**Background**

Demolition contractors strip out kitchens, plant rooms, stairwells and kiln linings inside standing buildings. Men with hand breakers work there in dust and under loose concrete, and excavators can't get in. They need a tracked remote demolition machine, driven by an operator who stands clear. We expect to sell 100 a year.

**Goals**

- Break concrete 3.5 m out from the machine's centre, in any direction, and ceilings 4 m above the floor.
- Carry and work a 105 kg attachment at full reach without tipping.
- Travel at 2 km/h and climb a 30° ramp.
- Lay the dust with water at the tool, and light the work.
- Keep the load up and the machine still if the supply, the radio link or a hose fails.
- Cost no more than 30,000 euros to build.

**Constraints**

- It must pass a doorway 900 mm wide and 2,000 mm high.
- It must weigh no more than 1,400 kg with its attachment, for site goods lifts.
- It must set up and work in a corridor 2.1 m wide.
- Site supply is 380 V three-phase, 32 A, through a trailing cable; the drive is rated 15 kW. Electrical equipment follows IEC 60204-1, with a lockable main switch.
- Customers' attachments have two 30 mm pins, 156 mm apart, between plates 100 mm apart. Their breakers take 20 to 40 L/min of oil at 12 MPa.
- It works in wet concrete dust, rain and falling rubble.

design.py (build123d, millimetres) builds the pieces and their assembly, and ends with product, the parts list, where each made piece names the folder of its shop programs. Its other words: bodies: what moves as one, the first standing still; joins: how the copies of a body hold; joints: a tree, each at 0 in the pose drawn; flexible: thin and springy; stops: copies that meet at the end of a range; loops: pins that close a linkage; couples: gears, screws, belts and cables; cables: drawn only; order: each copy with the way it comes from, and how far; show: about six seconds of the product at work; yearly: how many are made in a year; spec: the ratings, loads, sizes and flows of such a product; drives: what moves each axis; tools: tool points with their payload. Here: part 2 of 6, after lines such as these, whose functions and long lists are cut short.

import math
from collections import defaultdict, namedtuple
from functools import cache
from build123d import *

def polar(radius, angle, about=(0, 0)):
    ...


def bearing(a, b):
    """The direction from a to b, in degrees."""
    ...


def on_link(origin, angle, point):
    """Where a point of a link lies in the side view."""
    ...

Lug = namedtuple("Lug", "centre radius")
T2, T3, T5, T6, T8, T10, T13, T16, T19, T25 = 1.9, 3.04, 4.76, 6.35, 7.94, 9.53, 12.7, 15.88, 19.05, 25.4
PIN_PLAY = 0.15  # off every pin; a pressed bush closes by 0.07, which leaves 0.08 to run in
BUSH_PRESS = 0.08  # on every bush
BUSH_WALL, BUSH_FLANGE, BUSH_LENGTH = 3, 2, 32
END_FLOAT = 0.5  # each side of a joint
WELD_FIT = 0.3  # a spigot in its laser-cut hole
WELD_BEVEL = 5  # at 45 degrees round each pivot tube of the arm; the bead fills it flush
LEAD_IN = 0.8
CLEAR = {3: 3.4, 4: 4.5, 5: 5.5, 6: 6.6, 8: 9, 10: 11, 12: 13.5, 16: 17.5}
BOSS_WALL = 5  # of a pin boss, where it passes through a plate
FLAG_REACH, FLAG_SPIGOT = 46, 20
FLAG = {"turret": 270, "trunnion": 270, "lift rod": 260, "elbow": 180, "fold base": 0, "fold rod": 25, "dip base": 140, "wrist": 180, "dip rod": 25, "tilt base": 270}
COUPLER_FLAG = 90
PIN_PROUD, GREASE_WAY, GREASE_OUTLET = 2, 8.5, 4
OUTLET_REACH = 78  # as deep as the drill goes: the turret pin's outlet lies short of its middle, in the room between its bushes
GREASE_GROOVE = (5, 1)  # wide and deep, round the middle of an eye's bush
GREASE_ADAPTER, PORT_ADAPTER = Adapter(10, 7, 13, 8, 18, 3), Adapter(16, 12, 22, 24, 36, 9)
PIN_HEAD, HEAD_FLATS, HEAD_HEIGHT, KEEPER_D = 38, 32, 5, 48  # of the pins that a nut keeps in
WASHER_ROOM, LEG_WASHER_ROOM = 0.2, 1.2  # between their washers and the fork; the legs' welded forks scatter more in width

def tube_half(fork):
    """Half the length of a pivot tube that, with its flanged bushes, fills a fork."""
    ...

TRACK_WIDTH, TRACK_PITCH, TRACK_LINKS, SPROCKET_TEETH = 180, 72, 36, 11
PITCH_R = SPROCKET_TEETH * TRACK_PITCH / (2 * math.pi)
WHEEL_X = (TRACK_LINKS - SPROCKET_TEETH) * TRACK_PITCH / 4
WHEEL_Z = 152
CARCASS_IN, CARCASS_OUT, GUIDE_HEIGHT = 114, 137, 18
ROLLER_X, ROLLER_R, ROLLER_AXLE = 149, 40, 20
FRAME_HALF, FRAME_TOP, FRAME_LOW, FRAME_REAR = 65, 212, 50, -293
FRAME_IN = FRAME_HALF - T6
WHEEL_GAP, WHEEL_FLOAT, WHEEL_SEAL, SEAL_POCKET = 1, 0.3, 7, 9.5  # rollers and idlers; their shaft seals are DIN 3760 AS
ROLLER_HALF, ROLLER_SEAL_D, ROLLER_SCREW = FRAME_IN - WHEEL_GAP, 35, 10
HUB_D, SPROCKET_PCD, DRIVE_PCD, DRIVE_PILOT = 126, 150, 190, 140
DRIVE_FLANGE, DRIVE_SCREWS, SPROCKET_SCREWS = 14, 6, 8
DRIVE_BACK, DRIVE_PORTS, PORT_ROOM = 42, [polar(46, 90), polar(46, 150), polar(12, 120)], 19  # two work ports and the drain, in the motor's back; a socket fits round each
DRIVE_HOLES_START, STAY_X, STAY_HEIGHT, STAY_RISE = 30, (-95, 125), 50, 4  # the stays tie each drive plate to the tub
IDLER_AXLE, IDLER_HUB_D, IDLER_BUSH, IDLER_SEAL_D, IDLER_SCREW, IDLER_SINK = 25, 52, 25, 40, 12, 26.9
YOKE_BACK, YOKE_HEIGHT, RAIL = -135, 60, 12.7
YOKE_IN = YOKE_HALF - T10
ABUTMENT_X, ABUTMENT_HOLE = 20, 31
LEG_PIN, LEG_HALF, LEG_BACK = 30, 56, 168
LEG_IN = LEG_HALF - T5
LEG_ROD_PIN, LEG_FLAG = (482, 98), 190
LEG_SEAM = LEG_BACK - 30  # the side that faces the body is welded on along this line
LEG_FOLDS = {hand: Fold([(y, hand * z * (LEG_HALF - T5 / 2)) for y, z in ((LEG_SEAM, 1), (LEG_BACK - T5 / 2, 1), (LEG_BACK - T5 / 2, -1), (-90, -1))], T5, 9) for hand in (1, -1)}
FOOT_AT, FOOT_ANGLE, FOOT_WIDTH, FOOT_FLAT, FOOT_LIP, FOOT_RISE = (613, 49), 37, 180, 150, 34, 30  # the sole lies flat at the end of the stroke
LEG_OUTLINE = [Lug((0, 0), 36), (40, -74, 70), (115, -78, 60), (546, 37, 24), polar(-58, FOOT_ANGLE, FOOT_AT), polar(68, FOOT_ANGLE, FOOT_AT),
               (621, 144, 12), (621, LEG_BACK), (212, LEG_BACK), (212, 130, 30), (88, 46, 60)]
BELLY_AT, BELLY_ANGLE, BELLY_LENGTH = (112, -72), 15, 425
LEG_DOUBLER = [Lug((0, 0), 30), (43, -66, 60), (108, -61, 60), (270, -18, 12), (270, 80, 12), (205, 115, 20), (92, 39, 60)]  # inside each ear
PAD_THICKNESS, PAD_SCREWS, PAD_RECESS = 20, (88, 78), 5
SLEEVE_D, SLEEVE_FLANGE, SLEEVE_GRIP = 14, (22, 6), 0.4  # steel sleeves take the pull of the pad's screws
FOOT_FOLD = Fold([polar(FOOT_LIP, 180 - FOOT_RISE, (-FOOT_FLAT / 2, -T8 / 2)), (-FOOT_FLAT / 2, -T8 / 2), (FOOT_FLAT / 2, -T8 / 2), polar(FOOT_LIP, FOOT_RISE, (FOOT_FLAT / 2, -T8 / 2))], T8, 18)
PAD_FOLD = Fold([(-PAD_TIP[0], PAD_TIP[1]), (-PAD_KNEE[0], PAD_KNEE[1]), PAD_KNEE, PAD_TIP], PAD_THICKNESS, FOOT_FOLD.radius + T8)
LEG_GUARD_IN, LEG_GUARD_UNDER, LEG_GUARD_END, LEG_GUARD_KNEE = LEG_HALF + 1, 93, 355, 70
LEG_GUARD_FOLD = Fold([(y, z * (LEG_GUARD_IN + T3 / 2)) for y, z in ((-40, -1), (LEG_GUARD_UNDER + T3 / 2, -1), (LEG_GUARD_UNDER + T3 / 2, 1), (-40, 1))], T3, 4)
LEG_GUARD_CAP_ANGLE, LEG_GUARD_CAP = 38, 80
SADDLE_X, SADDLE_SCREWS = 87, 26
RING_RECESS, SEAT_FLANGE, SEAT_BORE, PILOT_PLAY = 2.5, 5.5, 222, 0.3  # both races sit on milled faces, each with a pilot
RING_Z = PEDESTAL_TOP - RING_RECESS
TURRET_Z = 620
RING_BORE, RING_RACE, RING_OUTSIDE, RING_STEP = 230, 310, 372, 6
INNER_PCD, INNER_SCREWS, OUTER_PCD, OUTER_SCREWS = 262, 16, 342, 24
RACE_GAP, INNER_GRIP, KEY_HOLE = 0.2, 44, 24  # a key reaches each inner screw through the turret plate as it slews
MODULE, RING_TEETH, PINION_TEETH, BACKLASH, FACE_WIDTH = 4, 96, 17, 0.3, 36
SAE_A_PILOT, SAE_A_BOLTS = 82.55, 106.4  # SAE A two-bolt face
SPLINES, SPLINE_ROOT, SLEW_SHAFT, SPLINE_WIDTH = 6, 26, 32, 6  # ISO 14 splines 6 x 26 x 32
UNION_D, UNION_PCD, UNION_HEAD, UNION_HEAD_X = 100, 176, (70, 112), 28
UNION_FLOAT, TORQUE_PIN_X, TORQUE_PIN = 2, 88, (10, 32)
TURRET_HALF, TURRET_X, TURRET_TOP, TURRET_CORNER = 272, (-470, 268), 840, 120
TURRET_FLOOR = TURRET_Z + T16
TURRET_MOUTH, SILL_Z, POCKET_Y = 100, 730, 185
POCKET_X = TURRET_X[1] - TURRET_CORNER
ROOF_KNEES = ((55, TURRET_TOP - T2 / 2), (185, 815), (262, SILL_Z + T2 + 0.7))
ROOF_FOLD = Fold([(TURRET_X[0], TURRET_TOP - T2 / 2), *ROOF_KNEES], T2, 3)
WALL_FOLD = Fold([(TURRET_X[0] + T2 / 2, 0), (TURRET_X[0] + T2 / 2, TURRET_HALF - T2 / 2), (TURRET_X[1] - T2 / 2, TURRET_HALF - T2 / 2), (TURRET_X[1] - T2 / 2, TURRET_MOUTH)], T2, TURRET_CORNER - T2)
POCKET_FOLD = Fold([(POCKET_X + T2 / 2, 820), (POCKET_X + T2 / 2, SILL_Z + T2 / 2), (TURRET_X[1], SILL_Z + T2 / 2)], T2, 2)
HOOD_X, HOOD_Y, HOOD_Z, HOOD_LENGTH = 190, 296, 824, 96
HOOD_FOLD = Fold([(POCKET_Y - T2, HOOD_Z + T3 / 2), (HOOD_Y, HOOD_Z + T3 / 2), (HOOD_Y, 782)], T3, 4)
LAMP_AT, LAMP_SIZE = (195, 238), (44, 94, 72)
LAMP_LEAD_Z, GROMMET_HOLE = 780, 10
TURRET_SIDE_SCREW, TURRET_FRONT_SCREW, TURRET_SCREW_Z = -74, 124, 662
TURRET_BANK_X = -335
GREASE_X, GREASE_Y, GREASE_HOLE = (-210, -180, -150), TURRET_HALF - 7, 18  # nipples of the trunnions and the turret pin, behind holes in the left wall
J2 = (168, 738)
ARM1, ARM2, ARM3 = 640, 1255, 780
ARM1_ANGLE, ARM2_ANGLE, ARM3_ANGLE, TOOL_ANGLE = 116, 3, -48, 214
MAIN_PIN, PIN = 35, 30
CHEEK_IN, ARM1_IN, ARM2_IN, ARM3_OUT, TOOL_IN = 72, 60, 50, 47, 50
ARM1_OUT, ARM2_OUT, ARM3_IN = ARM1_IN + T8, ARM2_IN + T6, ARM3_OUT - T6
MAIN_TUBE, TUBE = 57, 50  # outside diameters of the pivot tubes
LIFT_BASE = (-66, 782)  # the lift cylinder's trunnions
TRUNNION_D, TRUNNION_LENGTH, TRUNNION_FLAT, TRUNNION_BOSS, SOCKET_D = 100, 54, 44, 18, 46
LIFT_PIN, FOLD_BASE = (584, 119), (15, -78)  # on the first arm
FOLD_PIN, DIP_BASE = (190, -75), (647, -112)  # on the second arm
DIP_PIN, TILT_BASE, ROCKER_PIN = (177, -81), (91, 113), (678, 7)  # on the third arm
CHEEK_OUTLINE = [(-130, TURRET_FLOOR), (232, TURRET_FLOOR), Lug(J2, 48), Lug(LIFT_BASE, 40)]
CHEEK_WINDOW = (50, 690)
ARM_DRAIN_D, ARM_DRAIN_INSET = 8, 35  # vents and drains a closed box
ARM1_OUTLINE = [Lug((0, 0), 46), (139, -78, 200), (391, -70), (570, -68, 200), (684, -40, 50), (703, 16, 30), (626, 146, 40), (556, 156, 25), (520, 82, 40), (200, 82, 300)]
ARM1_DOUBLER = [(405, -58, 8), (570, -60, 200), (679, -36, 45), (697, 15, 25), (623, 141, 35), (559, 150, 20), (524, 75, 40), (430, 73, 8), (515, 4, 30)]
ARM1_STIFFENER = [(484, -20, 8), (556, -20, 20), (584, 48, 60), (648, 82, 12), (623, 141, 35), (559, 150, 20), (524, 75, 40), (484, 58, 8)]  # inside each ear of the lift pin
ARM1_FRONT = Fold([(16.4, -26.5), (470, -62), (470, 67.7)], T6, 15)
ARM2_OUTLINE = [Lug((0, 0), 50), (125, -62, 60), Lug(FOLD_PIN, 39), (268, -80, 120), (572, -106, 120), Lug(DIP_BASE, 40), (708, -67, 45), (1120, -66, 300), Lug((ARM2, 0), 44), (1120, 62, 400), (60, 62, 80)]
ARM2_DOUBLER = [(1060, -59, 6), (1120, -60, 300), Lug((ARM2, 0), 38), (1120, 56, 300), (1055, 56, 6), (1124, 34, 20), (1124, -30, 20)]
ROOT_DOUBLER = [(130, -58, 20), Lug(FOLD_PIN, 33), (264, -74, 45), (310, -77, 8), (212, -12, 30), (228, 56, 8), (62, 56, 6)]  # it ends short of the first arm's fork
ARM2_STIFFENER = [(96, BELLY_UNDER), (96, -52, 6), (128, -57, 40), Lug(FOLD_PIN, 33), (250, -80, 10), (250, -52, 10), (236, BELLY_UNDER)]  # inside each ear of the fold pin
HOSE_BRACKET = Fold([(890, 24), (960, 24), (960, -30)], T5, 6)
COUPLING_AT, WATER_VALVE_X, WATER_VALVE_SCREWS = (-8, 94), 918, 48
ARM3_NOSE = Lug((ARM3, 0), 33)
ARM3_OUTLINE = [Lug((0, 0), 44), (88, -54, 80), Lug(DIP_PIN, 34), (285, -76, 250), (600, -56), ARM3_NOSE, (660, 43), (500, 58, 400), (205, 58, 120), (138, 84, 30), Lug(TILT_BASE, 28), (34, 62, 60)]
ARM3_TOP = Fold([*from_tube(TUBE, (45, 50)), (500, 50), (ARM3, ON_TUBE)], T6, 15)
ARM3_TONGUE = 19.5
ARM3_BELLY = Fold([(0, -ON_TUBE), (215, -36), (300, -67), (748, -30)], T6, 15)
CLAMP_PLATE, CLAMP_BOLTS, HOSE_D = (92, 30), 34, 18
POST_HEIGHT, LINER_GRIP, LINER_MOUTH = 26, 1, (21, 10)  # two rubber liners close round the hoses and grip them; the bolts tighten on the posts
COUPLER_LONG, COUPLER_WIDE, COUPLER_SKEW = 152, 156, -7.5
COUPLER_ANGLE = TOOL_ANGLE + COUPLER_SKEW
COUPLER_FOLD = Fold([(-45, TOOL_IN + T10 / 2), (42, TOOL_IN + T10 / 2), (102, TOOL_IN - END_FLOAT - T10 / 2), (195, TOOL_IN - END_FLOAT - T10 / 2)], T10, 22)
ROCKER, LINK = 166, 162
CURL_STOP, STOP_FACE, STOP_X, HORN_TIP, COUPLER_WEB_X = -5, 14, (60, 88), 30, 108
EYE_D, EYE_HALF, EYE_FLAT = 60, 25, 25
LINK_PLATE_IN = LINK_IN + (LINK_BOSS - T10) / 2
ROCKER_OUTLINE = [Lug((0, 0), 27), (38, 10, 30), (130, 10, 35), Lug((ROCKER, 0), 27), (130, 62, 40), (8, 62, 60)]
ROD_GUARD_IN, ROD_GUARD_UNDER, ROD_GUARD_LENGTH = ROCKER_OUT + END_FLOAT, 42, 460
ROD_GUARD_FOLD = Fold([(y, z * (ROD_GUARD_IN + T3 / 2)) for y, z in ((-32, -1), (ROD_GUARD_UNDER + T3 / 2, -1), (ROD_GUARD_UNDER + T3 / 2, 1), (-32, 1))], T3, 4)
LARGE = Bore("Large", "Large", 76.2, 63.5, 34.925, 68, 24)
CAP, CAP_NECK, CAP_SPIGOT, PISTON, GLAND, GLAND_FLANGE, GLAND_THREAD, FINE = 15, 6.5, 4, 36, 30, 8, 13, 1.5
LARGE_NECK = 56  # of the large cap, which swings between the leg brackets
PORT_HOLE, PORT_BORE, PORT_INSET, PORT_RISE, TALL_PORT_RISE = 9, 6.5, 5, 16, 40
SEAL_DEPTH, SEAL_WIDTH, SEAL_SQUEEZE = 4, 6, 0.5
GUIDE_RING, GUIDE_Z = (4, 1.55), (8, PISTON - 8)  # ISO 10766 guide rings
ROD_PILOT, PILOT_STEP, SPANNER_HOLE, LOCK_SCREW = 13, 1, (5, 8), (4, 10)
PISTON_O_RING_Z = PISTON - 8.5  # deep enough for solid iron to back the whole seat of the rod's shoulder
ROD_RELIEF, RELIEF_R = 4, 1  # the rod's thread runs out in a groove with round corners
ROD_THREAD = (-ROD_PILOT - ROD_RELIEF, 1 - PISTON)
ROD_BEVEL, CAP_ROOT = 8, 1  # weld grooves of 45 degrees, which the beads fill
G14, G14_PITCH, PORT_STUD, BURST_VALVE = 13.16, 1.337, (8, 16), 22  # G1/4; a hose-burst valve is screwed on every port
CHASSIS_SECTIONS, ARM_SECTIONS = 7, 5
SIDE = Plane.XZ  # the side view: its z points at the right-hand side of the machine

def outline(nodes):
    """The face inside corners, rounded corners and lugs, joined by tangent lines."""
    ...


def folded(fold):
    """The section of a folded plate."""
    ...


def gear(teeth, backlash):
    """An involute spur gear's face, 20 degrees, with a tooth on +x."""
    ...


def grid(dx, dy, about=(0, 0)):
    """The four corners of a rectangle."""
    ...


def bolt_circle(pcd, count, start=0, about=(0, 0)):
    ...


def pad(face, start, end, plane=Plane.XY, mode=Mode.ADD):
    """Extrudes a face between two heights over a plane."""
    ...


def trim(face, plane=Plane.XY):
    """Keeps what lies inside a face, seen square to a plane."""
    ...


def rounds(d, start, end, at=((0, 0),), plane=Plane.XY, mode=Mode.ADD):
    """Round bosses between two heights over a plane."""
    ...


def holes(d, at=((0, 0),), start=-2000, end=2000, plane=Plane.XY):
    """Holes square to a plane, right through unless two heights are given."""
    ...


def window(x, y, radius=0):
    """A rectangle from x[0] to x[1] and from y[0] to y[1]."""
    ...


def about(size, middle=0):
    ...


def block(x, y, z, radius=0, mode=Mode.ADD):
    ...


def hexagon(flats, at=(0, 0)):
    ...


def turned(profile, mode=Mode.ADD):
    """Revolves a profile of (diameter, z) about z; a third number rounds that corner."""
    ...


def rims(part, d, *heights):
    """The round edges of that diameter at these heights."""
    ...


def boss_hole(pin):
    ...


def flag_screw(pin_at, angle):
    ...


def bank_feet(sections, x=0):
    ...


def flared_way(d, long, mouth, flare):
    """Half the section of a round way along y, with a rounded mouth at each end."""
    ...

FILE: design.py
AXLE_TAP = 25


def make_wheel_axle(d, half, bush, screw):
    """Clamped by a screw in each end. Two collars between the bushes take the side thrust; the waist between them holds the lubricant."""
    collar, journal = half - WHEEL_GAP - SEAL_POCKET - bush - WHEEL_FLOAT, d - PIN_PLAY
    side = [(d - 2, collar - 4), (d + 5, collar - 4), (d + 5, collar), (journal, collar), (journal, half - LEAD_IN), (journal - 2 * LEAD_IN, half), (0, half)]
    with BuildPart() as axle:
        turned([(size, -z) for size, z in reversed(side)] + side)
        holes(screw, start=half - AXLE_TAP)
        holes(screw, end=AXLE_TAP - half)
    return axle.part


def make_roller_axle():
    return make_wheel_axle(ROLLER_AXLE, FRAME_IN, BUSH_LENGTH, ROLLER_SCREW)


def make_idler_axle():
    return make_wheel_axle(IDLER_AXLE, YOKE_IN, IDLER_BUSH, IDLER_SCREW)


def make_shaft_seal(d, outside):
    """A sealing lip and a dust lip; it is pressed in until it is flush with z = 0."""
    lip = d - PIN_PLAY - 0.4
    with BuildPart() as seal:
        turned([(outside, 0), (lip, 0), (lip, -0.8), (d + 2, -2.5), (lip, -5), (d + 3, -6.5), (d + 5, -2), (outside - 4, -2), (outside - 4, -WHEEL_SEAL), (outside, -WHEEL_SEAL)])
    return seal.part


def make_sprocket():
    root, tip = CARCASS_IN - 0.5, CARCASS_OUT - 3
    with BuildPart() as sprocket:
        with BuildSketch():
            Circle(root)
            with PolarLocations(0, SPROCKET_TEETH):
                add(outline([(root - 4, -19), (tip, -8, 5), (tip, 8, 5), (root - 4, 19)]))
        extrude(amount=T19)
        holes(HUB_D + WELD_FIT)
        holes(CLEAR[10], bolt_circle(SPROCKET_PCD, SPROCKET_SCREWS))
    return sprocket.part


def track_station(run):
    """The place on the line between the wheel centres, and the turn, of what lies so far along the track from the sprocket's top."""
    straight, bend = 2 * WHEEL_X, math.pi * PITCH_R
    half, run = divmod(run % (2 * (straight + bend)), straight + bend)
    x, turn = (run - WHEEL_X, 0) if run < straight else (WHEEL_X, -math.degrees((run - straight) / PITCH_R))
    return Rot(Z=180 * half) * Pos(x, 0) * Rot(Z=turn)


def make_track():
    half = TRACK_WIDTH / 2
    tread = outline([(-21, CARCASS_OUT - 4), (21, CARCASS_OUT - 4), (12, WHEEL_Z), (-12, WHEEL_Z)])
    guide = outline([(-8, CARCASS_IN - GUIDE_HEIGHT), (8, CARCASS_IN - GUIDE_HEIGHT), (15, CARCASS_IN + 2), (-15, CARCASS_IN + 2)])
    pocket = outline([(-20, CARCASS_IN - 5), (20, CARCASS_IN - 5), (10, CARCASS_OUT + 1), (-10, CARCASS_OUT + 1)])

    def each_link(face, phase):
        return Sketch([track_station((k + phase) * TRACK_PITCH) * face for k in range(TRACK_LINKS)])

    with BuildPart() as track:
        with BuildSketch():
            SlotCenterToCenter(2 * WHEEL_X, 2 * CARCASS_OUT)
            SlotCenterToCenter(2 * WHEEL_X, 2 * CARCASS_IN, mode=Mode.SUBTRACT)
        extrude(amount=half, both=True)
        pad(each_link(tread, 0.75), -half, half)
        pad(each_link(guide, 0.75), 14, 32)
        pad(each_link(guide, 0.75), -32, -14)
        pad(each_link(pocket, 0.25), -12, 12, mode=Mode.SUBTRACT)
    return track.part


# A travel motor's z runs outward from the face of the drive plate.
SPROCKET_SEAT = FRAME_HALF - T19 / 2


def make_travel_motor():
    with BuildPart() as motor:
        turned([(0, -DRIVE_BACK), (DRIVE_PILOT - 8, -DRIVE_BACK), (DRIVE_PILOT, 4 - DRIVE_BACK), (DRIVE_PILOT, 0), (212, 0), (212, DRIVE_FLANGE), (130, DRIVE_FLANGE), (130, 30), (90, 30), (90, 120), (0, 120)])
        holes(CLEAR[10], bolt_circle(DRIVE_PCD, DRIVE_SCREWS, DRIVE_HOLES_START))
        holes(PORT_ADAPTER.thread, DRIVE_PORTS, end=15 - DRIVE_BACK)
    return motor.part


def make_travel_hub():
    with BuildPart() as hub:
        turned([(90.1, 30.2), (172, 30.2), (172, SPROCKET_SEAT), (HUB_D, SPROCKET_SEAT), (HUB_D, 146), (HUB_D - 8, 150), (HUB_D - 18, 150), (HUB_D - 20, 148), (0, 148), (0, 120.2), (90.1, 120.2)])
        holes(10, bolt_circle(SPROCKET_PCD, SPROCKET_SCREWS), SPROCKET_SEAT - 20, SPROCKET_SEAT)
    return hub.part


def make_track_adjuster():
    """Grease cylinder and recoil spring; its nipple lies behind the frame's window."""
    end = WHEEL_X + YOKE_BACK - ABUTMENT_X - T13
    coils = [(d, z + dz) for z in range(110, 254, 18) for d, dz in ((40, 0), (60, 3), (60, 11), (40, 14))]
    with BuildPart() as adjuster:
        turned([(0, -52), (8, -52), (8, -40), (16, -40), (16, -28), (30, -28), (30, 0), (52, 0), (52, 98), (62, 98), (62, 108), (40, 108), *coils,
                (40, end - 26), (62, end - 26), (62, end), (20, end), (20, end + 9), (0, end + 9)])
    return adjuster.part


# ======== Pins, bushes and bosses

def make_bush(pin, length):
    with BuildPart() as bush:
        rounds(pin + 2 * BUSH_WALL + BUSH_PRESS, *about(length))
        holes(pin)
        chamfer(bush.edges().filter_by(GeomType.CIRCLE), 0.5)
    return bush.part


def make_eye_bush():
    """Its groove lies over the pin's grease outlet, and feeds both halves alike."""
    with BuildPart() as bush:
        add(make_bush(PIN, 2 * EYE_HALF))
        holes(PIN + 2 * GREASE_GROOVE[1], [(0, 0)], *about(GREASE_GROOVE[0]))
    return bush.part


def make_flanged_bush(pin, length=BUSH_LENGTH):
    """The flange stands on z = 0 and takes the joint's side thrust."""
    seat = pin + 2 * BUSH_WALL + BUSH_PRESS
    with BuildPart() as bush:
        rounds(seat, -length, 0)
        rounds(pin + 14, 0, BUSH_FLANGE)
        holes(pin)
        chamfer(rims(bush, seat, -length) + rims(bush, pin, -length, BUSH_FLANGE), 0.5)
    return bush.part


def make_pivot_tube(pin, outside, half):
    with BuildPart() as tube:
        rounds(outside, -half, half)
        holes(pin + 2 * BUSH_WALL)
        chamfer(rims(tube, pin + 2 * BUSH_WALL, -half, half) + rims(tube, outside, -half, half), 0.5)
    return tube.part


def make_boss(pin, plate, length, outside=None):
    """A pin boss: its spigot fills a plate's hole below z = 0, its body stands on the plate."""
    with BuildPart() as boss:
        rounds(pin + 2 * BOSS_WALL, -plate, 0)
        if length:
            rounds(outside or pin + 17, 0, length)
        holes(pin)
        chamfer(rims(boss, pin, -plate, length), LEAD_IN)
    return boss.part


def make_flag_pin(d, half):
    """Its flag is welded on the spigot at +z; it is greased from its other end."""
    tip = -half - PIN_PROUD
    outlet = min(0, tip + OUTLET_REACH)
    with BuildPart() as pin:
        rounds(d - PIN_PLAY, tip, half)
        rounds(FLAG_SPIGOT, half, half + T5)
        chamfer(rims(pin, d - PIN_PLAY, tip), 1.5)
        holes(GREASE_WAY, end=outlet + 6)
        holes(10, end=tip + 10)
        holes(GREASE_OUTLET, [(0, outlet)], start=0, plane=Plane.YZ)
    return pin.part


def make_grease_nipple():
    with BuildPart() as nipple:
        rounds(10, -6.5, 0)
        pad(hexagon(11), 0, 3)
        turned([(0, 0.5), (2, 0.5), (6, 3), (0, 3)], Mode.SUBTRACT)
    return nipple.part


def make_cone_nipple():
    """DIN 71412 A."""
    with BuildPart() as nipple:
        turned([(0, -5.5), (6, -5.5), (6, 3), (4.5, 5), (6.5, 7), (6.5, 8), (4, 10), (0, 10)])
        pad(hexagon(7), 0, 3)
    return nipple.part


def make_adapter(size):
    """Seals on the face z = 0 with a captive ring; the hose's swivel nut goes on its other end."""
    with BuildPart() as adapter:
        rounds(size.thread, -size.stud, size.reach)
        pad(hexagon(size.flats), 0, size.body)
        holes(size.bore)
    return adapter.part


def make_pin_flag():
    with BuildPart() as flag:
        pad(outline([Lug((0, 0), 24), Lug((FLAG_REACH, 0), 13)]), 0, T5)
        holes(FLAG_SPIGOT + WELD_FIT)
        holes(CLEAR[8], [(FLAG_REACH, 0)])
    return flag.part


STUD, STUD_LENGTH, STUD_LAND, STUD_RELIEF, STUD_WASHER = 16, 25, 2, 5.5, 3


def make_nut_pin(d, half, room=WASHER_ROOM):
    """A headed pin with an M16 stud at +z; the washer seats on its shoulder, so the fork isn't pinched. The head has two flats and the grease nipple."""
    shoulder, top = half + room, -half - HEAD_HEIGHT
    with BuildPart() as pin:
        turned([(0, top), (PIN_HEAD - 2, top), (PIN_HEAD, top + 1), (PIN_HEAD, -half), (d - PIN_PLAY, -half), (d - PIN_PLAY, shoulder - LEAD_IN), (d - PIN_PLAY - 2 * LEAD_IN, shoulder),
                (STUD, shoulder), (STUD, shoulder + STUD_LAND), (STUD - 3, shoulder + STUD_LAND), (STUD - 3, shoulder + STUD_RELIEF), (STUD, shoulder + STUD_RELIEF), (STUD, shoulder + STUD_LENGTH - 1.5), (STUD - 3, shoulder + STUD_LENGTH), (0, shoulder + STUD_LENGTH)])
        trim(window(about(HEAD_FLATS), about(2 * PIN_HEAD)))
        holes(GREASE_WAY, end=6)
        holes(10, end=top + 10)
        holes(GREASE_OUTLET, start=0, plane=Plane.YZ)
    return pin.part


def make_pin_keeper():
    """Welded round the head of a leg's pin, so that the pin turns in its bushes only."""
    with BuildPart() as keeper:
        with BuildSketch() as opening:
            Circle((PIN_HEAD + 0.6) / 2)
            Rectangle(HEAD_FLATS + 0.6, KEEPER_D, mode=Mode.INTERSECT)
        rounds(KEEPER_D, 0, T5)
        pad(opening.sketch, 0, T5, mode=Mode.SUBTRACT)
    return keeper.part


# ======== Outriggers

def make_leg(hand):
    """hand: the side that faces the body."""
    with BuildPart() as leg:
        pad(folded(LEG_FOLDS[hand]), -50, 720, Plane.YZ)
        trim(outline(LEG_OUTLINE))
        holes(boss_hole(LEG_PIN), [(0, 0), LEG_ROD_PIN])
    return leg.part


def make_leg_cheek():
    with BuildPart() as cheek:
        pad(outline(LEG_OUTLINE), 0, T5)
        split(bisect_by=Plane.XZ.offset(-LEG_SEAM), keep=Keep.TOP)
        holes(boss_hole(LEG_PIN), [(0, 0), LEG_ROD_PIN])
        holes(CLEAR[8], [flag_screw(LEG_ROD_PIN, LEG_FLAG)])
    return cheek.part


def make_leg_doubler():
    with BuildPart() as doubler:
        pad(outline(LEG_DOUBLER), 0, T6)
        holes(boss_hole(LEG_PIN))
    return doubler.part


def make_leg_belly():
    with BuildPart() as belly:
        block((0, BELLY_LENGTH), about(2 * LEG_IN), (0, T5))
    return belly.part


def make_foot():
    with BuildPart() as foot:
        pad(folded(FOOT_FOLD), *about(FOOT_WIDTH), SIDE)
        holes(CLEAR[8], grid(*PAD_SCREWS))
    return foot.part


PAD_SOLE, PAD_SINK = -T8 - PAD_THICKNESS, 17.9


def make_foot_pad():
    """Moulded to the shoe's shape; its screws lie sunk in the sole."""
    with BuildPart() as rubber:
        pad(folded(PAD_FOLD), *about(FOOT_WIDTH), SIDE)
        holes(SLEEVE_D - SLEEVE_GRIP, grid(*PAD_SCREWS))
        holes(SLEEVE_FLANGE[0], grid(*PAD_SCREWS), end=PAD_SOLE + PAD_RECESS + SLEEVE_FLANGE[1])
    return rubber.part


def make_pad_sleeve(drilled=True):
    """The screw's head lies flush with z = 0, and draws the sleeve against the shoe."""
    with BuildPart() as sleeve:
        rounds(SLEEVE_FLANGE[0], -SLEEVE_FLANGE[1], 0)
        rounds(SLEEVE_D, PAD_RECESS - PAD_THICKNESS, 0)
        chamfer(rims(sleeve, SLEEVE_D, PAD_RECESS - PAD_THICKNESS), 0.5)
        if drilled:
            CounterSinkHole(CLEAR[8] / 2, PAD_SINK / 2, counter_sink_angle=90)
    return sleeve.part


LEG_GUARD_BROW = (LEG_GUARD_KNEE, LEG_GUARD_UNDER - 5)


def make_leg_guard():
    """Rides on the leg's cylinder, whose base pin is its origin."""
    top = LEG_GUARD_UNDER + T3
    with BuildPart() as guard:
        pad(folded(LEG_GUARD_FOLD), 0, LEG_GUARD_END, Plane.YZ)
        trim(outline([polar(-LEG_GUARD_CAP, LEG_GUARD_CAP_ANGLE, LEG_GUARD_BROW), (45, -28, 10), (189, -30, 10), (LEG_GUARD_END, 46, 5), (LEG_GUARD_END, top), (LEG_GUARD_KNEE, top), LEG_GUARD_BROW]))
        holes(CLEAR[6], [(SADDLE_X, z) for z in about(SADDLE_SCREWS)], plane=SIDE)
    return guard.part


def make_leg_guard_cap():
    with BuildPart() as cap:
        block((-LEG_GUARD_CAP + 6, 0), about(2 * LEG_GUARD_IN + 2 * T3), (0, T3))
    return cap.part


def make_guard_saddle():
    with BuildPart() as saddle:
        block(about(44), (25, LEG_GUARD_UNDER), about(T16))
        holes(LARGE.outside)
        holes(6, [(x, 0) for x in about(SADDLE_SCREWS)], -LEG_GUARD_UNDER, 16 - LEG_GUARD_UNDER, SIDE)
    return saddle.part


# ======== Cylinders; z runs from the base toward the rod's eye

def barrel_length(ram):
    return CAP_SPIGOT + PISTON + ram.stroke + GLAND


def port_heights(ram):
    return (CAP_SPIGOT + PORT_INSET, barrel_length(ram) - GLAND - PORT_INSET)


def make_barrel(ram):
    size, mouth = ram.size, barrel_length(ram)
    relief = mouth - GLAND_THREAD
    with BuildPart() as barrel:
        turned([(size.bore, 0), (size.outside, 0), (size.outside, mouth), (size.gland_thread, mouth), (size.gland_thread, relief), (size.gland_thread + 0.4, relief),
                (size.gland_thread + 0.4, relief - 4), (size.bore + 1.4, relief - 4), (size.bore, relief - 7)])
        for height, angle in zip(port_heights(ram), ram.ports):
            holes(PORT_HOLE, [(0, height)], start=0, plane=Plane.YZ.rotated((0, 0, angle)))
    return barrel.part

def make_base_cap(size):
    """Necked toward the eye, and bevelled down to the root of the barrel's wall."""
    rim, root, neck = size.outside - 1, size.bore + 2 * CAP_ROOT, LARGE_NECK if size is LARGE else size.outside - 3
    with BuildPart() as cap:
        turned([(0, -CAP), (neck, -CAP), (neck, CAP_NECK - CAP), (rim, CAP_NECK + 2 - CAP), (rim, (root - rim) / 2), (root, 0),
                (size.bore - 0.3, 0), (size.bore - 0.3, CAP_SPIGOT - 1), (size.bore - 2.3, CAP_SPIGOT), (0, CAP_SPIGOT)])
    return cap.part


def groove(inner, outer, low, high):
    turned([(inner, low), (outer, low), (outer, high), (inner, high)], Mode.SUBTRACT)


ROD_SEAL_Z, O_RING_Z, O_RING_CORD, O_RING_GROOVE = -12, -25, 2.5, (3.4, 2)
BACK_UP, BACK_UP_Z = 1.4, O_RING_Z + O_RING_GROOVE[0] / 2  # a back-up ring shuts the gap behind the gland's O-ring
SCARF_ANGLE, SCARF_GAP = 22, 0.3
WIPER_Z, WIPER_WIDTH, WIPER_MOUTH, WIPER_SQUEEZE = 3.5, 5, 5.5, 0.8  # ISO 6195 A housing, open round the lip


def make_gland(size):
    """Screws into the barrel's mouth, which is z = 0."""
    nose, bore = size.bore - 0.1, size.rod + 0.1
    with BuildPart() as gland:
        turned([(bore, -GLAND), (nose - 2, -GLAND), (nose, 1 - GLAND), (nose, -GLAND_THREAD), (size.gland_thread - 2, -GLAND_THREAD), (size.gland_thread, 1 - GLAND_THREAD), (size.gland_thread, 0),
                (size.outside - 1, 0), (size.outside - 1, GLAND_FLANGE - 1), (size.outside - 3, GLAND_FLANGE), (bore, GLAND_FLANGE)])
        groove(size.gland_thread - 2.4, size.outside, -3, 0)
        groove(size.bore - 2 * O_RING_GROOVE[1], size.bore, BACK_UP_Z - O_RING_GROOVE[0], BACK_UP_Z + BACK_UP)
        groove(size.rod, size.rod + 2 * SEAL_DEPTH, *about(SEAL_WIDTH, ROD_SEAL_Z))
        groove(size.rod, size.rod + 2 * SEAL_DEPTH, *about(WIPER_WIDTH, WIPER_Z))
        holes(size.rod + WIPER_MOUTH, start=WIPER_Z)
        holes(SPANNER_HOLE[0], bolt_circle((size.rod + 2 * SEAL_DEPTH + size.outside - 1) // 2, 2), GLAND_FLANGE - 5)  # for the pin spanner
    return gland.part


def make_piston(size):
    """Centred and sealed on the rod's pilot, tightened with a pin spanner, and locked by a set screw under a guide ring."""
    land, pilot = size.bore - 0.3, size.stud + PILOT_STEP
    with BuildPart() as piston:
        turned([(size.stud, 0), (land - 8, 0), (land - 8, 4), (land - 2, 4), (land, 5), (land, PISTON - 5), (land - 2, PISTON - 4), (land - 8, PISTON - 4), (land - 8, PISTON), (size.stud, PISTON)])
        groove(size.bore - 2 * SEAL_DEPTH, size.bore, *about(SEAL_WIDTH, PISTON / 2))
        for z in GUIDE_Z:
            groove(size.bore - 2 * GUIDE_RING[1], size.bore, *about(GUIDE_RING[0] + 0.2, z))
        holes(pilot, start=PISTON - ROD_PILOT - 1)
        groove(size.stud, pilot + 2 * O_RING_GROOVE[1], *about(O_RING_GROOVE[0], PISTON_O_RING_Z))
        holes(SPANNER_HOLE[0], bolt_circle(round((size.stud + land - 8) / 2), 2), end=SPANNER_HOLE[1])
        holes(LOCK_SCREW[0], [(0, GUIDE_Z[0])], end=0, plane=SIDE)
    return piston.part


def rod_length(ram):
    return ram.closed - ram.start - CAP_SPIGOT - PISTON - EYE_FLAT


def make_rod(ram):
    """The piston seats on the shoulder at z = 0; the other end is bevelled for the eye's weld."""
    size, (relief, tip), end = ram.size, ROD_THREAD, rod_length(ram)
    pilot, root = size.stud + PILOT_STEP - 0.05, size.stud - 2.4
    with BuildPart() as rod:
        turned([(0, tip), (root, tip), (size.stud, tip + 1.2), (size.stud, relief), (root, relief, RELIEF_R), (root, -ROD_PILOT, RELIEF_R), (size.stud, -ROD_PILOT), (pilot, 1.5 - ROD_PILOT), (pilot, 0),
                (size.rod - 2 * LEAD_IN, 0), (size.rod, 3), (size.rod, end - ROD_BEVEL), (size.rod - 2 * ROD_BEVEL, end), (0, end)])
    return rod.part


def make_eye(tapped=False):
    """Welded on by its flat, which faces -x; the tilt rod's eye has a second flat, for its guard."""
    with BuildPart() as eye:
        rounds(EYE_D, -EYE_HALF, EYE_HALF)
        holes(PIN + 2 * BUSH_WALL)
        chamfer(rims(eye, PIN + 2 * BUSH_WALL, -EYE_HALF, EYE_HALF), 0.5)
        trim(window((-EYE_FLAT, EYE_D / 2 - 2 if tapped else EYE_D), about(2 * EYE_D)))
        if tapped:
            holes(6, [(0, z) for z in about(SADDLE_SCREWS)], start=0, plane=Plane.YZ)
    return eye.part


def make_trunnion_collar():
    with BuildPart() as collar:
        rounds(TRUNNION_D, *about(TRUNNION_LENGTH))
        holes(LARGE.outside + WELD_FIT)
        chamfer(rims(collar, LARGE.outside + WELD_FIT, *about(TRUNNION_LENGTH)), LEAD_IN)
        trim(window(about(2 * TRUNNION_FLAT), about(2 * TRUNNION_D)))
    return collar.part


TRUNNION_OUT = CHEEK_IN + T19 + TRUNNION_BOSS


def make_trunnion_pin():
    """Goes in through a turret cheek; its flag and its grease line are at -z."""
    tip = TRUNNION_OUT - TRUNNION_FLAT - 2
    with BuildPart() as pin:
        rounds(PIN - PIN_PLAY, 0, tip)
        rounds(FLAG_SPIGOT, -T5, 0)
        chamfer(rims(pin, PIN - PIN_PLAY, tip), 1.5)
        holes(GREASE_WAY, end=tip - 8)
        holes(10, end=10 - T5)
        holes(GREASE_OUTLET, [(0, tip - 13)], start=0, plane=Plane.YZ)
    return pin.part


def make_seal(seat, lip, width):
    """A lip seal, from the diameter of its groove to that of its lip."""
    waist = seat + (lip - seat) * 0.55
    with BuildPart() as seal:
        turned([(seat, -width / 2), (waist, -width / 2), (lip, -0.5), (lip, 0.5), (waist, width / 2), (seat, width / 2)])
    return seal.part


def make_wiper(size):
    """Its heel lies in the gland's groove, about z = 0; its lip stands out of the gland's face."""
    heel, tip, neck = WIPER_WIDTH / 2 - 0.1, GLAND_FLANGE - WIPER_Z + 0.8, size.rod + WIPER_MOUTH - 0.3
    seat, lip = size.rod + 2 * SEAL_DEPTH, size.rod - 2 * WIPER_SQUEEZE
    with BuildPart() as wiper:
        turned([(size.rod + 1, -heel), (seat, -heel), (seat, heel), (neck, heel), (neck, heel + 1), (size.rod + 1, tip), (lip, tip), (size.rod + 1, heel - 1)])
    return wiper.part


def make_guide_ring(size):
    """Split, so that it opens over the piston."""
    with BuildPart() as ring:
        rounds(size.bore - 0.06, *about(GUIDE_RING[0]))
        holes(size.bore - 2 * GUIDE_RING[1])
        block((0, size.bore), about(2), about(GUIDE_RING[0]), mode=Mode.SUBTRACT)
    return ring.part


def make_o_ring(inside):
    with BuildPart() as ring:
        Torus((inside + O_RING_CORD) / 2, O_RING_CORD / 2)
    return ring.part


def make_back_up_ring(size):
    """Scarf-cut, so that it opens over the gland's nose; the oil presses the cut shut."""
    with BuildPart() as ring:
        rounds(size.bore, 0, BACK_UP)
        holes(size.bore - 2 * O_RING_GROOVE[1])
        pad(Pos(0, BACK_UP / 2) * Rot(Z=SCARF_ANGLE) * window(about(4 * BACK_UP), about(SCARF_GAP)), 0, size.bore, Plane.YZ, Mode.SUBTRACT)
    return ring.part


def make_port_elbow(rise):
    """Stands on the barrel at z = 0; its stud points along +x."""
    with BuildPart() as elbow:
        rounds(PORT_HOLE - 0.2, -3, 0)
        rounds(14, 0, rise + 8)
        rounds(G14, 0, PORT_STUD[1], [(0, rise)], Plane.YZ)
        holes(PORT_BORE + 0.5, end=rise + 4)
        holes(PORT_BORE, [(0, rise)], start=0, plane=Plane.YZ)
    return elbow.part


def make_burst_valve():
    """Screws on a port's stud, and takes the hose; its plate snaps shut when oil rushes out of the cylinder."""
    with BuildPart() as valve:
        pad(hexagon(17), 0, BURST_VALVE)
        holes(PORT_BORE)
        holes(G14, end=PORT_STUD[1] - PORT_STUD[0])
    return valve.part


# ======== Slew and turret

RING_HEIGHT = TURRET_Z - SEAT_FLANGE - RING_Z
TURRET_BOLTS = [(x, y) for x, y in bolt_circle(OUTER_PCD, OUTER_SCREWS) if not CHEEK_IN < abs(y) < CHEEK_IN + T19]  # none in line with the cheeks


def make_slew_inner_race():
    with BuildPart() as race:
        turned([(RING_BORE, 0), (RING_RACE, 0), (RING_RACE, 24), (RING_RACE + 14, 31), (RING_RACE + 14, 35), (RING_RACE, 42), (RING_RACE, RING_HEIGHT - RING_STEP), (RING_BORE, RING_HEIGHT - RING_STEP)])
        holes(CLEAR[12], bolt_circle(INNER_PCD, INNER_SCREWS))
        holes(20, bolt_circle(INNER_PCD, INNER_SCREWS), start=INNER_GRIP)
        chamfer(rims(race, RING_RACE, 0), 0.5)
    return race.part


def make_slew_outer_race():
    race_d = RING_RACE + RACE_GAP
    with BuildPart() as race:
        pad(gear(RING_TEETH, 0), RING_STEP, RING_STEP + FACE_WIDTH + 2)
        rounds(RING_OUTSIDE, RING_STEP, RING_HEIGHT)
        turned([(0, 0), (race_d, 0), (race_d, 24), (race_d + 14, 31), (race_d + 14, 35), (race_d, 42), (race_d, RING_HEIGHT), (0, RING_HEIGHT)], Mode.SUBTRACT)
        holes(12, bolt_circle(OUTER_PCD, OUTER_SCREWS), start=RING_HEIGHT - 24)
        chamfer(rims(race, race_d, RING_HEIGHT), LEAD_IN)
    return race.part


SEAT_SPIGOT = RING_RACE + RACE_GAP - PILOT_PLAY
SEAT_CLAMPS = bolt_circle(INNER_PCD, 6)  # holes that hold the turret down for milling


def make_ring_seat(faced=True):
    """Welded under the turret plate, which lies at z = 0, and then milled flat round its spigot."""
    with BuildPart() as seat:
        rounds(RING_OUTSIDE, 0, SEAT_FLANGE)
        rounds(SEAT_SPIGOT if faced else RING_OUTSIDE, SEAT_FLANGE, T10)
        holes(SEAT_BORE)
        holes(KEY_HOLE, [(0, -INNER_PCD / 2)])
        holes(CLEAR[8], SEAT_CLAMPS)
        holes(CLEAR[12], TURRET_BOLTS)
    return seat.part


def splines(play=0):
    """The corners of the slew shaft's splines; with play, those of their grooves in the pinion."""
    half = (SPLINE_WIDTH - 0.04 + play) / 2
    root, tip = math.sqrt((SPLINE_ROOT / 2 - 0.5) ** 2 - half ** 2), math.sqrt((SLEW_SHAFT / 2) ** 2 - half ** 2) + 10 * play
    return [on_link((0, 0), 360 * k / SPLINES, corner) for k in range(SPLINES) for corner in ((root, -half), (tip, -half), (tip, half), (root, half))]


SPLINE_GROOVES = splines(play=0.04)


def make_slew_pinion(broached=True):
    with BuildPart() as pinion:
        pad(gear(PINION_TEETH, BACKLASH), 0, FACE_WIDTH)
        holes(SPLINE_ROOT)
        chamfer(rims(pinion, SPLINE_ROOT, 0, FACE_WIDTH), 0.5)
        if broached:
            pad(outline(SPLINE_GROOVES), 0, FACE_WIDTH, mode=Mode.SUBTRACT)
    return pinion.part


def make_slew_motor():
    """Hangs from its SAE A face, z = 0; under it lie the taper roller bearings, the brake and the motor, with the valves on its -y side."""
    with BuildPart() as motor:
        pad(outline([Lug((SAE_A_BOLTS / 2, 0), 14), Lug((0, 1), 45), Lug((-SAE_A_BOLTS / 2, 0), 14), Lug((0, -1), 45)]), -14, 0)
        rounds(SAE_A_PILOT, 0, 6)
        rounds(78, -90, -14)
        rounds(86, -155, -90)
        rounds(82, -230, -155)
        block(about(60), (-75, -30), (-88, -30), 4)
        holes(CLEAR[12], bolt_circle(SAE_A_BOLTS, 2))
        holes(SLEW_SHAFT + 8.1, start=-60)
    return motor.part


PINION_SEAT = T19 - RING_RECESS + RING_STEP + 1  # over the motor's face


def make_slew_motor_shaft():
    end = PINION_SEAT + FACE_WIDTH - 0.5
    with BuildPart() as shaft:
        rounds(SLEW_SHAFT + 8, -59.9, PINION_SEAT)
        rounds(SPLINE_ROOT - 0.02, PINION_SEAT, end)
        pad(outline(splines()), PINION_SEAT, end)
        holes(8, start=end - 20)
    return shaft.part


def make_rotary_union():
    with BuildPart() as body:
        rounds(UNION_D, -88, 0)
        rounds(UNION_PCD + 22, 0, 10)
        holes(CLEAR[8], bolt_circle(UNION_PCD, 4, 45))
        holes(60.1, start=-75)
        holes(72.1, start=-75, end=-65)
    return body.part


UNION_TOP = TURRET_FLOOR + 4


def make_union_spindle():
    """Its head floats in the turret plate, whose pin turns it by a slotted arm."""
    with BuildPart() as spindle:
        rounds(60, -74.9, 40)
        rounds(72, -74.9, -65.1)  # its thrust collar
        block(about(UNION_HEAD[0], UNION_HEAD_X), about(UNION_HEAD[1]), (40, UNION_TOP - RING_Z), 30)
        arm = (TURRET_Z - RING_Z - UNION_FLOAT - 14, TURRET_Z - RING_Z - UNION_FLOAT)
        block((UNION_HEAD_X, TORQUE_PIN_X + 18), about(56), arm, 8)
        block(about(TORQUE_PIN[0] + 2 * UNION_FLOAT, TORQUE_PIN_X), about(TORQUE_PIN[0] + 0.1), arm, 4, Mode.SUBTRACT)
    return spindle.part


def turret_plan(inset=0):
    return window((TURRET_X[0] + inset, TURRET_X[1] - inset), about(2 * (TURRET_HALF - inset)), TURRET_CORNER - inset)


def make_turret_plate():
    with BuildPart() as plate:
        pad(turret_plan(T2 + 1), 0, T16)
        holes(CLEAR[12], TURRET_BOLTS)
        holes(KEY_HOLE, [(0, INNER_PCD / 2)])
        holes(CLEAR[8], SEAT_CLAMPS)
        block(about(UNION_HEAD[0] + 2 * UNION_FLOAT, UNION_HEAD_X), about(UNION_HEAD[1] + 2 * UNION_FLOAT), (0, T16), 30 + UNION_FLOAT, Mode.SUBTRACT)
        holes(8, bank_feet(ARM_SECTIONS, TURRET_BANK_X))
        holes(TORQUE_PIN[0], [(TORQUE_PIN_X, 0)])
    return plate.part


def make_turret_cheek():
    with BuildPart() as cheek:
        pad(outline(CHEEK_OUTLINE), 0, T19)
        holes(boss_hole(MAIN_PIN), [J2])
        holes(boss_hole(PIN), [LIFT_BASE])
        pad(window(about(76, CHEEK_WINDOW[0]), about(50, CHEEK_WINDOW[1]), 22), 0, T19, mode=Mode.SUBTRACT)
        holes(8, [flag_screw(J2, FLAG["turret"])])
    return cheek.part


def make_cover_tab():
    with BuildPart() as tab:
        pad(outline([(-14, TURRET_FLOOR - TURRET_SCREW_Z), (14, TURRET_FLOOR - TURRET_SCREW_Z), Lug((0, 0), 14)]), -T10, 0)
        holes(8)
    return tab.part


def make_grease_block():
    """Stands at the turret plate's edge; each hole has a nipple in its outer end and a line on its inner one."""
    with BuildPart() as bar:
        block((GREASE_X[0] - 15, GREASE_X[-1] + 15), (TURRET_FLOOR, TURRET_SCREW_Z + 15), (0, T19))
        holes(GREASE_ADAPTER.thread, [(x, TURRET_SCREW_Z) for x in GREASE_X])
    return bar.part


def under_roof():
    """The side view of the room under the turret's roof."""
    return outline([(TURRET_X[0] - 5, TURRET_Z), (ROOF_KNEES[2][0] - 0.7, TURRET_Z), (ROOF_KNEES[2][0] - 0.7, SILL_Z + T2), (ROOF_KNEES[1][0] - 0.5, ROOF_KNEES[1][1] - 0.9, 3),
                    (ROOF_KNEES[0][0] - 0.1, TURRET_TOP - T2), (TURRET_X[0] - 5, TURRET_TOP - T2)])


def make_turret_wall(hand):
    with BuildPart() as wall:
        pad(folded(WALL_FOLD), TURRET_Z, TURRET_TOP - T2)
        pad(outline([(POCKET_X, SILL_Z), (300, SILL_Z), (300, TURRET_TOP), (ROOF_KNEES[0][0] - 0.1, TURRET_TOP), (ROOF_KNEES[0][0] - 0.1, TURRET_TOP - T2), (POCKET_X, 820.8)]), -300, 0, SIDE, Mode.SUBTRACT)
        holes(CLEAR[8], [(TURRET_SIDE_SCREW, TURRET_SCREW_Z)], plane=SIDE)
        holes(CLEAR[8], [(TURRET_FRONT_SCREW, TURRET_SCREW_Z)], start=0, plane=Plane.YZ)
        if hand < 0:
            mirror(about=Plane.XZ, mode=Mode.REPLACE)
        else:
            holes(GREASE_HOLE, [(x, TURRET_SCREW_Z) for x in GREASE_X], plane=SIDE)
    return wall.part


def make_turret_roof():
    """Slotted for the first arm, its cylinder and the hoses."""
    slot = [(300, TURRET_MOUTH), (45, TURRET_MOUTH, 5), (45, 135, 10), (-135, 135, 10), (-135, 72, 5), (-242, 72, 10)]
    with BuildPart() as roof:
        pad(folded(ROOF_FOLD), -TURRET_HALF, TURRET_HALF, SIDE)
        trim(outline([(TURRET_X[0], TURRET_HALF, TURRET_CORNER), (TURRET_X[0], -TURRET_HALF, TURRET_CORNER), (300, -TURRET_HALF), (300, TURRET_HALF)]))
        slope = Plane(origin=(ROOF_KNEES[0][0], 0, ROOF_KNEES[0][1])).rotated((0, -bearing(*ROOF_KNEES[:2]), 0))
        for y in ((POCKET_Y, 300), (-300, -POCKET_Y)):  # over the lamp pockets
            pad(window((POCKET_X + 4 - ROOF_KNEES[0][0], 400), y), -200, 20, slope, Mode.SUBTRACT)
        pad(outline(slot + [(p[0], -p[1], *p[2:]) for p in reversed(slot)]), TURRET_Z, TURRET_TOP, mode=Mode.SUBTRACT)
    return roof.part


def make_lamp_pocket(hand):
    with BuildPart() as pocket:
        pad(folded(POCKET_FOLD), -TURRET_HALF, -TURRET_MOUTH, SIDE)
        trim(outline([(POCKET_X, POCKET_Y), (POCKET_X + 14, POCKET_Y), (POCKET_X + 14, POCKET_Y - 10), (245, POCKET_Y - 10, 5), (245, TURRET_MOUTH), (TURRET_X[1], TURRET_MOUTH), (TURRET_X[1], TURRET_HALF, TURRET_CORNER - 5), (POCKET_X, TURRET_HALF)]))
        holes(CLEAR[8], [LAMP_AT])
        holes(GROMMET_HOLE, [(LAMP_AT[1], LAMP_LEAD_Z)], plane=Plane.YZ)  # for the lamp's lead
        if hand < 0:
            mirror(about=Plane.XZ, mode=Mode.REPLACE)
    return pocket.part


def make_pocket_cheek():
    with BuildPart() as cheek:
        block((POCKET_X, TURRET_X[1] - 10), (SILL_Z + T2, TURRET_TOP), (0, T2))
        trim(under_roof())
    return cheek.part


def make_lamp_hood():
    with BuildPart() as hood:
        pad(folded(HOOD_FOLD), *about(HOOD_LENGTH), Plane.YZ)
    return hood.part


def make_work_lamp():
    """Stands on its stud at z = 0 and shines along +x."""
    deep, wide, high = LAMP_SIZE
    with BuildPart() as lamp:
        pad(window(about(wide), (16, 16 + high), 8), -6, deep - 6, Plane.YZ)
        for y in range(-36, 37, 12):
            if y:
                block((-22, -6), about(3, y), (22, 10 + high))
        block((-12, 20), about(36), (0, 16), 4)
        pad(hexagon(10, (12, 9)), *about(46), SIDE)  # the bolt that clamps its tilt
        holes(8, end=12)
        pad(window(about(wide - 10), (21, 11 + high), 5), deep - 9, deep, Plane.YZ, Mode.SUBTRACT)
    return lamp.part


def make_lamp_lens():
    deep, wide, high = LAMP_SIZE
    with BuildPart() as lens:
        pad(window(about(wide - 10), (21, 11 + high), 5), deep - 9, deep - 7, Plane.YZ)
        rounds(23, deep - 7, deep - 4, [(y, 16 + high / 2 + z) for y in (-27, 0, 27) for z in (-15, 15)], Plane.YZ)
    return lens.part


# ======== Arm

# The flags lie on the left walls (hand -1). Their screws go into the doublers or stiffeners, or into weld nuts where the wall is thin.
ARM1_FLAG_SCREWS = [flag_screw((ARM1, 0), FLAG["elbow"]), flag_screw(LIFT_PIN, FLAG["lift rod"])]
FOLD_FLAG_SCREW, ARM2_NUT = flag_screw(FOLD_PIN, FLAG["fold rod"]), flag_screw(DIP_BASE, FLAG["dip base"])
ARM3_NUTS = [flag_screw(DIP_PIN, FLAG["dip rod"]), flag_screw(TILT_BASE, FLAG["tilt base"])]


def make_strip(fold, half, drain=None):
    """The top or bottom plate of an arm's box. drain: which of its flats has the drain hole, counted from the root."""
    with BuildPart() as strip:
        pad(folded(fold), -half, half)
        if drain is not None:
            start, end = fold.path[drain:drain + 2]
            holes(ARM_DRAIN_D, [(ARM_DRAIN_INSET, 0)], plane=Plane(Pos(*start) * Rot(Z=bearing(start, end)) * SIDE.location))
    return strip.part


def tube_seats(tube, places, thickness, hand):
    """Holes for pivot tubes in a side plate, bevelled for the weld on the face that looks outward."""
    holes(tube + WELD_FIT, places)
    with Locations(*(Pos(*at, thickness) if hand > 0 else Pos(*at) * Rot(X=180) for at in places)):
        CounterSinkHole((tube + WELD_FIT) / 2, (tube + WELD_FIT) / 2 + WELD_BEVEL, counter_sink_angle=90)


def make_arm_1_side(hand):
    with BuildPart() as side:
        pad(outline(ARM1_OUTLINE), 0, T8)
        tube_seats(MAIN_TUBE, [(0, 0)], T8, hand)
        holes(boss_hole(MAIN_PIN), [(ARM1, 0)])
        holes(boss_hole(PIN), [LIFT_PIN])
        if hand < 0:
            holes(CLEAR[8], ARM1_FLAG_SCREWS)
    return side.part


def make_arm_1_doubler(flags):
    with BuildPart() as doubler:
        pad(outline(ARM1_DOUBLER), 0, T8)
        holes(boss_hole(MAIN_PIN), [(ARM1, 0)])
        holes(boss_hole(PIN), [LIFT_PIN])
        if flags:
            holes(8, ARM1_FLAG_SCREWS)
    return doubler.part


def make_arm_1_stiffener():
    """Keeps the lift pin's boss from tilting, so that the pin is borne close to the rod's eye."""
    with BuildPart() as stiffener:
        pad(outline(ARM1_STIFFENER), 0, T16)
        holes(boss_hole(PIN), [LIFT_PIN])
    return stiffener.part


LUG_IN = 40


def make_arm_1_lug():
    """Sits on the pivot tube and on the front strip, and carries the base of the fold cylinder."""
    heel, toe = (on_link(ARM1_FRONT.path[0], bearing(*ARM1_FRONT.path[:2]), (x, -T6 / 2)) for x in (-4, 130))
    with BuildPart() as lug:
        pad(outline([(-22, -10), Lug(FOLD_BASE, 34), (78, -98, 30), (toe[0], toe[1] - 8, 5), toe, heel, (0, -10)]), 0, T13)
        holes(MAIN_TUBE)
        holes(boss_hole(PIN), [FOLD_BASE])
        holes(8, [flag_screw(FOLD_BASE, FLAG["fold base"])])
    return lug.part


def make_arm_2_side(hand):
    with BuildPart() as side:
        pad(outline(ARM2_OUTLINE), 0, T6)
        tube_seats(MAIN_TUBE, [(0, 0)], T6, hand)
        holes(boss_hole(PIN), [FOLD_PIN, DIP_BASE, (ARM2, 0)])
        if hand < 0:
            holes(CLEAR[8], [FOLD_FLAG_SCREW, ARM2_NUT, flag_screw((ARM2, 0), FLAG["wrist"])])
    return side.part


def make_root_doubler(flags):
    with BuildPart() as doubler:
        pad(outline(ROOT_DOUBLER), 0, T6)
        holes(boss_hole(PIN), [FOLD_PIN])
        if flags:
            holes(CLEAR[8], [FOLD_FLAG_SCREW])
    return doubler.part


def make_arm_2_stiffener():
    """Welded to the wall and up against the belly; it keeps the fold pin's boss from tilting."""
    with BuildPart() as stiffener:
        pad(outline(ARM2_STIFFENER), 0, T16)
        holes(boss_hole(PIN), [FOLD_PIN])
        holes(8, [FOLD_FLAG_SCREW])
    return stiffener.part


def make_arm_2_doubler(flags):
    with BuildPart() as doubler:
        pad(outline(ARM2_DOUBLER), 0, T10)
        holes(boss_hole(PIN), [(ARM2, 0)])
        if flags:
            holes(8, [flag_screw((ARM2, 0), FLAG["wrist"])])
    return doubler.part


def make_arm_3_side(hand):
    with BuildPart() as side:
        pad(outline(ARM3_OUTLINE), 0, T6)
        tube_seats(TUBE, [(0, 0), ROCKER_PIN, (ARM3, 0)], T6, hand)
        holes(boss_hole(PIN), [DIP_PIN, TILT_BASE])
        if hand < 0:
            holes(CLEAR[8], ARM3_NUTS)
    return side.part


def make_arm_3_top():
    """Its tongue passes between the horns and lies on the tool's pivot tube."""
    notch = Pos(*ARM3_TOP.path[-1]) * Rot(Z=bearing(*ARM3_TOP.path[-2:])) * window((-ARM3_TONGUE, T6), (-T6, T6))
    with BuildPart() as top:
        pad(folded(ARM3_TOP), -ARM3_IN, ARM3_IN)
        for z in about(2 * ARM3_IN - T19):
            pad(notch, *about(T19 + WELD_FIT, z), mode=Mode.SUBTRACT)
    return top.part


def make_stop_horn():
    """Rings the tool's pivot tube inside a wall of the third arm; its heel bears under the belly."""
    heel, notch = (on_link(ARM3_BELLY.path[-1], bearing(*ARM3_BELLY.path[-2:]), (x, -T6 / 2)) for x in (-26, 1))
    back, tip, root = (on_link(ARM3_NOSE.centre, COUPLER_ANGLE + CURL_STOP - ARM3_ANGLE, at) for at in ((STOP_X[1], STOP_FACE - HORN_TIP), (STOP_X[1], STOP_FACE), (STOP_X[0] - 10, STOP_FACE)))
    with BuildPart() as horn:
        pad(outline([ARM3_NOSE, notch, heel, (*back, 10), (*tip, 3), (*root, 20)]), 0, T19)
        holes(TUBE + WELD_FIT, [ARM3_NOSE.centre])
    return horn.part


def make_post(height):
    with BuildPart() as post:
        rounds(14, 0, height)
        holes(8)
    return post.part


def make_clamp_liner(hoses):
    """Half of a clamp's lining: the hoses lie along y in its face, z = 0, with a post between each two."""
    lanes = [(k - (hoses - 1) / 2) * CLAMP_BOLTS for k in range(hoses)]
    way = flared_way(HOSE_D - LINER_GRIP, CLAMP_PLATE[1], *LINER_MOUTH)
    with BuildPart() as liner:
        with BuildSketch(Plane.XY.offset(POST_HEIGHT / 2)):
            RectangleRounded(hoses * CLAMP_BOLTS - 2, CLAMP_PLATE[1], 2)
        extrude(amount=-POST_HEIGHT / 2, taper=1)
        for x in lanes:
            revolve(Pos(x, 0) * way, Axis((x, 0, 0), (0, 1, 0)), mode=Mode.SUBTRACT)
        holes(14, [(x + CLAMP_BOLTS / 2, 0) for x in lanes[:-1]])
    return liner.part


def make_clamp_plate():
    with BuildPart() as plate:
        block(about(CLAMP_PLATE[0]), about(CLAMP_PLATE[1]), (0, T5), 2)
        holes(CLEAR[8], [(x, 0) for x in about(CLAMP_BOLTS)])
    return plate.part


def make_top_clamp_plate():
    with BuildPart() as plate:
        block(about(40), about(60), (0, T5), 2)
        holes(CLEAR[8])
    return plate.part


def make_hose_bracket():
    """Carries a breaker line's quick coupling, and on the right the water valve; z = 0 is the coupling's plane."""
    with BuildPart() as bracket:
        pad(folded(HOSE_BRACKET), *about(2 * (COUPLING_AT[1] - ARM2_OUT)))
        holes(21, [(COUPLING_AT[0], 0)], plane=Plane.YZ)
        holes(CLEAR[5], [(WATER_VALVE_X, z) for z in about(WATER_VALVE_SCREWS)], plane=SIDE)
    return bracket.part


def make_quick_coupling():
    """A bulkhead coupling with its plug; the bracket's face is z = 0."""
    with BuildPart() as coupling:
        rounds(20, -34, 0)
        pad(hexagon(27), 0, 12)
        turned([(0, 12), (24, 12), (24, 26), (32, 28), (32, 62), (24, 64), (24, 92), (0, 92)])
        pad(hexagon(25), 92, 108)
        rounds(23, 108, 152)
        holes(11)
    return coupling.part


def make_dust_cap():
    with BuildPart() as cap:
        turned([(0, 0), (8, 0), (8, -8), (24, -10), (24, -24), (30, -24), (30, -34), (20, -34), (20, -14), (0, -14)])
    return cap.part


def make_water_valve():
    with BuildPart() as valve:
        block(about(44), about(60), (0, 8), 5)
        block(about(48), about(40), (8, 38), 6)
        pad(hexagon(24, (0, 22)), -36, 36, Plane.YZ)
        rounds(16, -50, 50, [(0, 22)], Plane.YZ)
        rounds(14, 38, 102)
        holes(5, [(0, y) for y in about(WATER_VALVE_SCREWS)], 0, 8)
        holes(8, [(0, 22)], plane=Plane.YZ)
    return valve.part


def make_water_valve_coil():
    with BuildPart() as coil:
        block(about(46), about(38), (42, 88), 5)
        block((-48, -23), about(28), (56, 84), 3)
        holes(14)
    return coil.part


# ======== Tool linkage and breaker

def make_rocker():
    with BuildPart() as rocker:
        pad(outline(ROCKER_OUTLINE), 0, T13)
        holes(PIN + 2 * BUSH_WALL, [(0, 0), (ROCKER, 0)])
    return rocker.part


def make_link_plate():
    with BuildPart() as plate:
        block((10, LINK - 10), about(42), (0, T10))
        holes(TUBE, [(0, 0), (LINK, 0)])
    return plate.part


def make_link_tube():
    with BuildPart() as tube:
        add(make_pivot_tube(PIN, TUBE, tube_half(TOOL_IN)))
        holes(6, start=0, plane=Plane.YZ)
    return tube.part


def make_link_web():
    with BuildPart() as web:
        block((42, LINK - 28), about(2 * LINK_PLATE_IN), (0, T6))
    return web.part

def make_coupler_plate():
    """Cranked inward to fit between the breaker's plates; y = 0 lies midway between its pins."""
    half, waist = COUPLER_WIDE / 2, COUPLER_WIDE / 2 + 18
    with BuildPart() as plate:
        pad(folded(COUPLER_FOLD), -150, 150, SIDE)
        trim(outline([Lug((0, -half), 36), (36, -waist), (112, -waist), Lug((COUPLER_LONG, -half), 32), (COUPLER_LONG - 5, 0, 80), Lug((COUPLER_LONG, half), 32), (112, waist), (36, waist),
                      Lug((0, half), 36), (-14, 0, 80)]))
        holes(PIN, grid(COUPLER_LONG, COUPLER_WIDE, (COUPLER_LONG / 2, 0)))
        holes(8, [flag_screw((0, -half), COUPLER_FLAG), flag_screw((0, half), -COUPLER_FLAG)])
    return plate.part


COUPLER_IN = TOOL_IN - END_FLOAT - T10


def make_coupler_web():
    with BuildPart() as web:
        block(about(COUPLER_WIDE + 20), about(2 * COUPLER_IN), (0, T10))
    return web.part


def make_stop_bar():
    """Stands on the back of the coupler's web, and fits between its cranked plates."""
    with BuildPart() as bar:
        block((STOP_X[0], COUPLER_WEB_X), (0, TOOL_IN - 1), (0, T19))
        pad(folded(COUPLER_FOLD), 0, T19, mode=Mode.SUBTRACT)
        mirror(about=Plane.XZ)
    return bar.part


def make_rod_guard():
    """Rides on the tilt rod, whose pin is its origin."""
    top, end = ROD_GUARD_UNDER + T3, EYE_D / 2 - 2 + T5
    with BuildPart() as guard:
        pad(folded(ROD_GUARD_FOLD), -ROD_GUARD_LENGTH, end, Plane.YZ)
        trim(outline([(-ROD_GUARD_LENGTH, top), (-ROD_GUARD_LENGTH, 28), (-428, 28), (-410, 12), (-140, 12, 60), (-64, 32, 30), (-20, -30, 22), (end, -24, 22), (end, top)]))
        holes(PIN + WELD_FIT)
    return guard.part
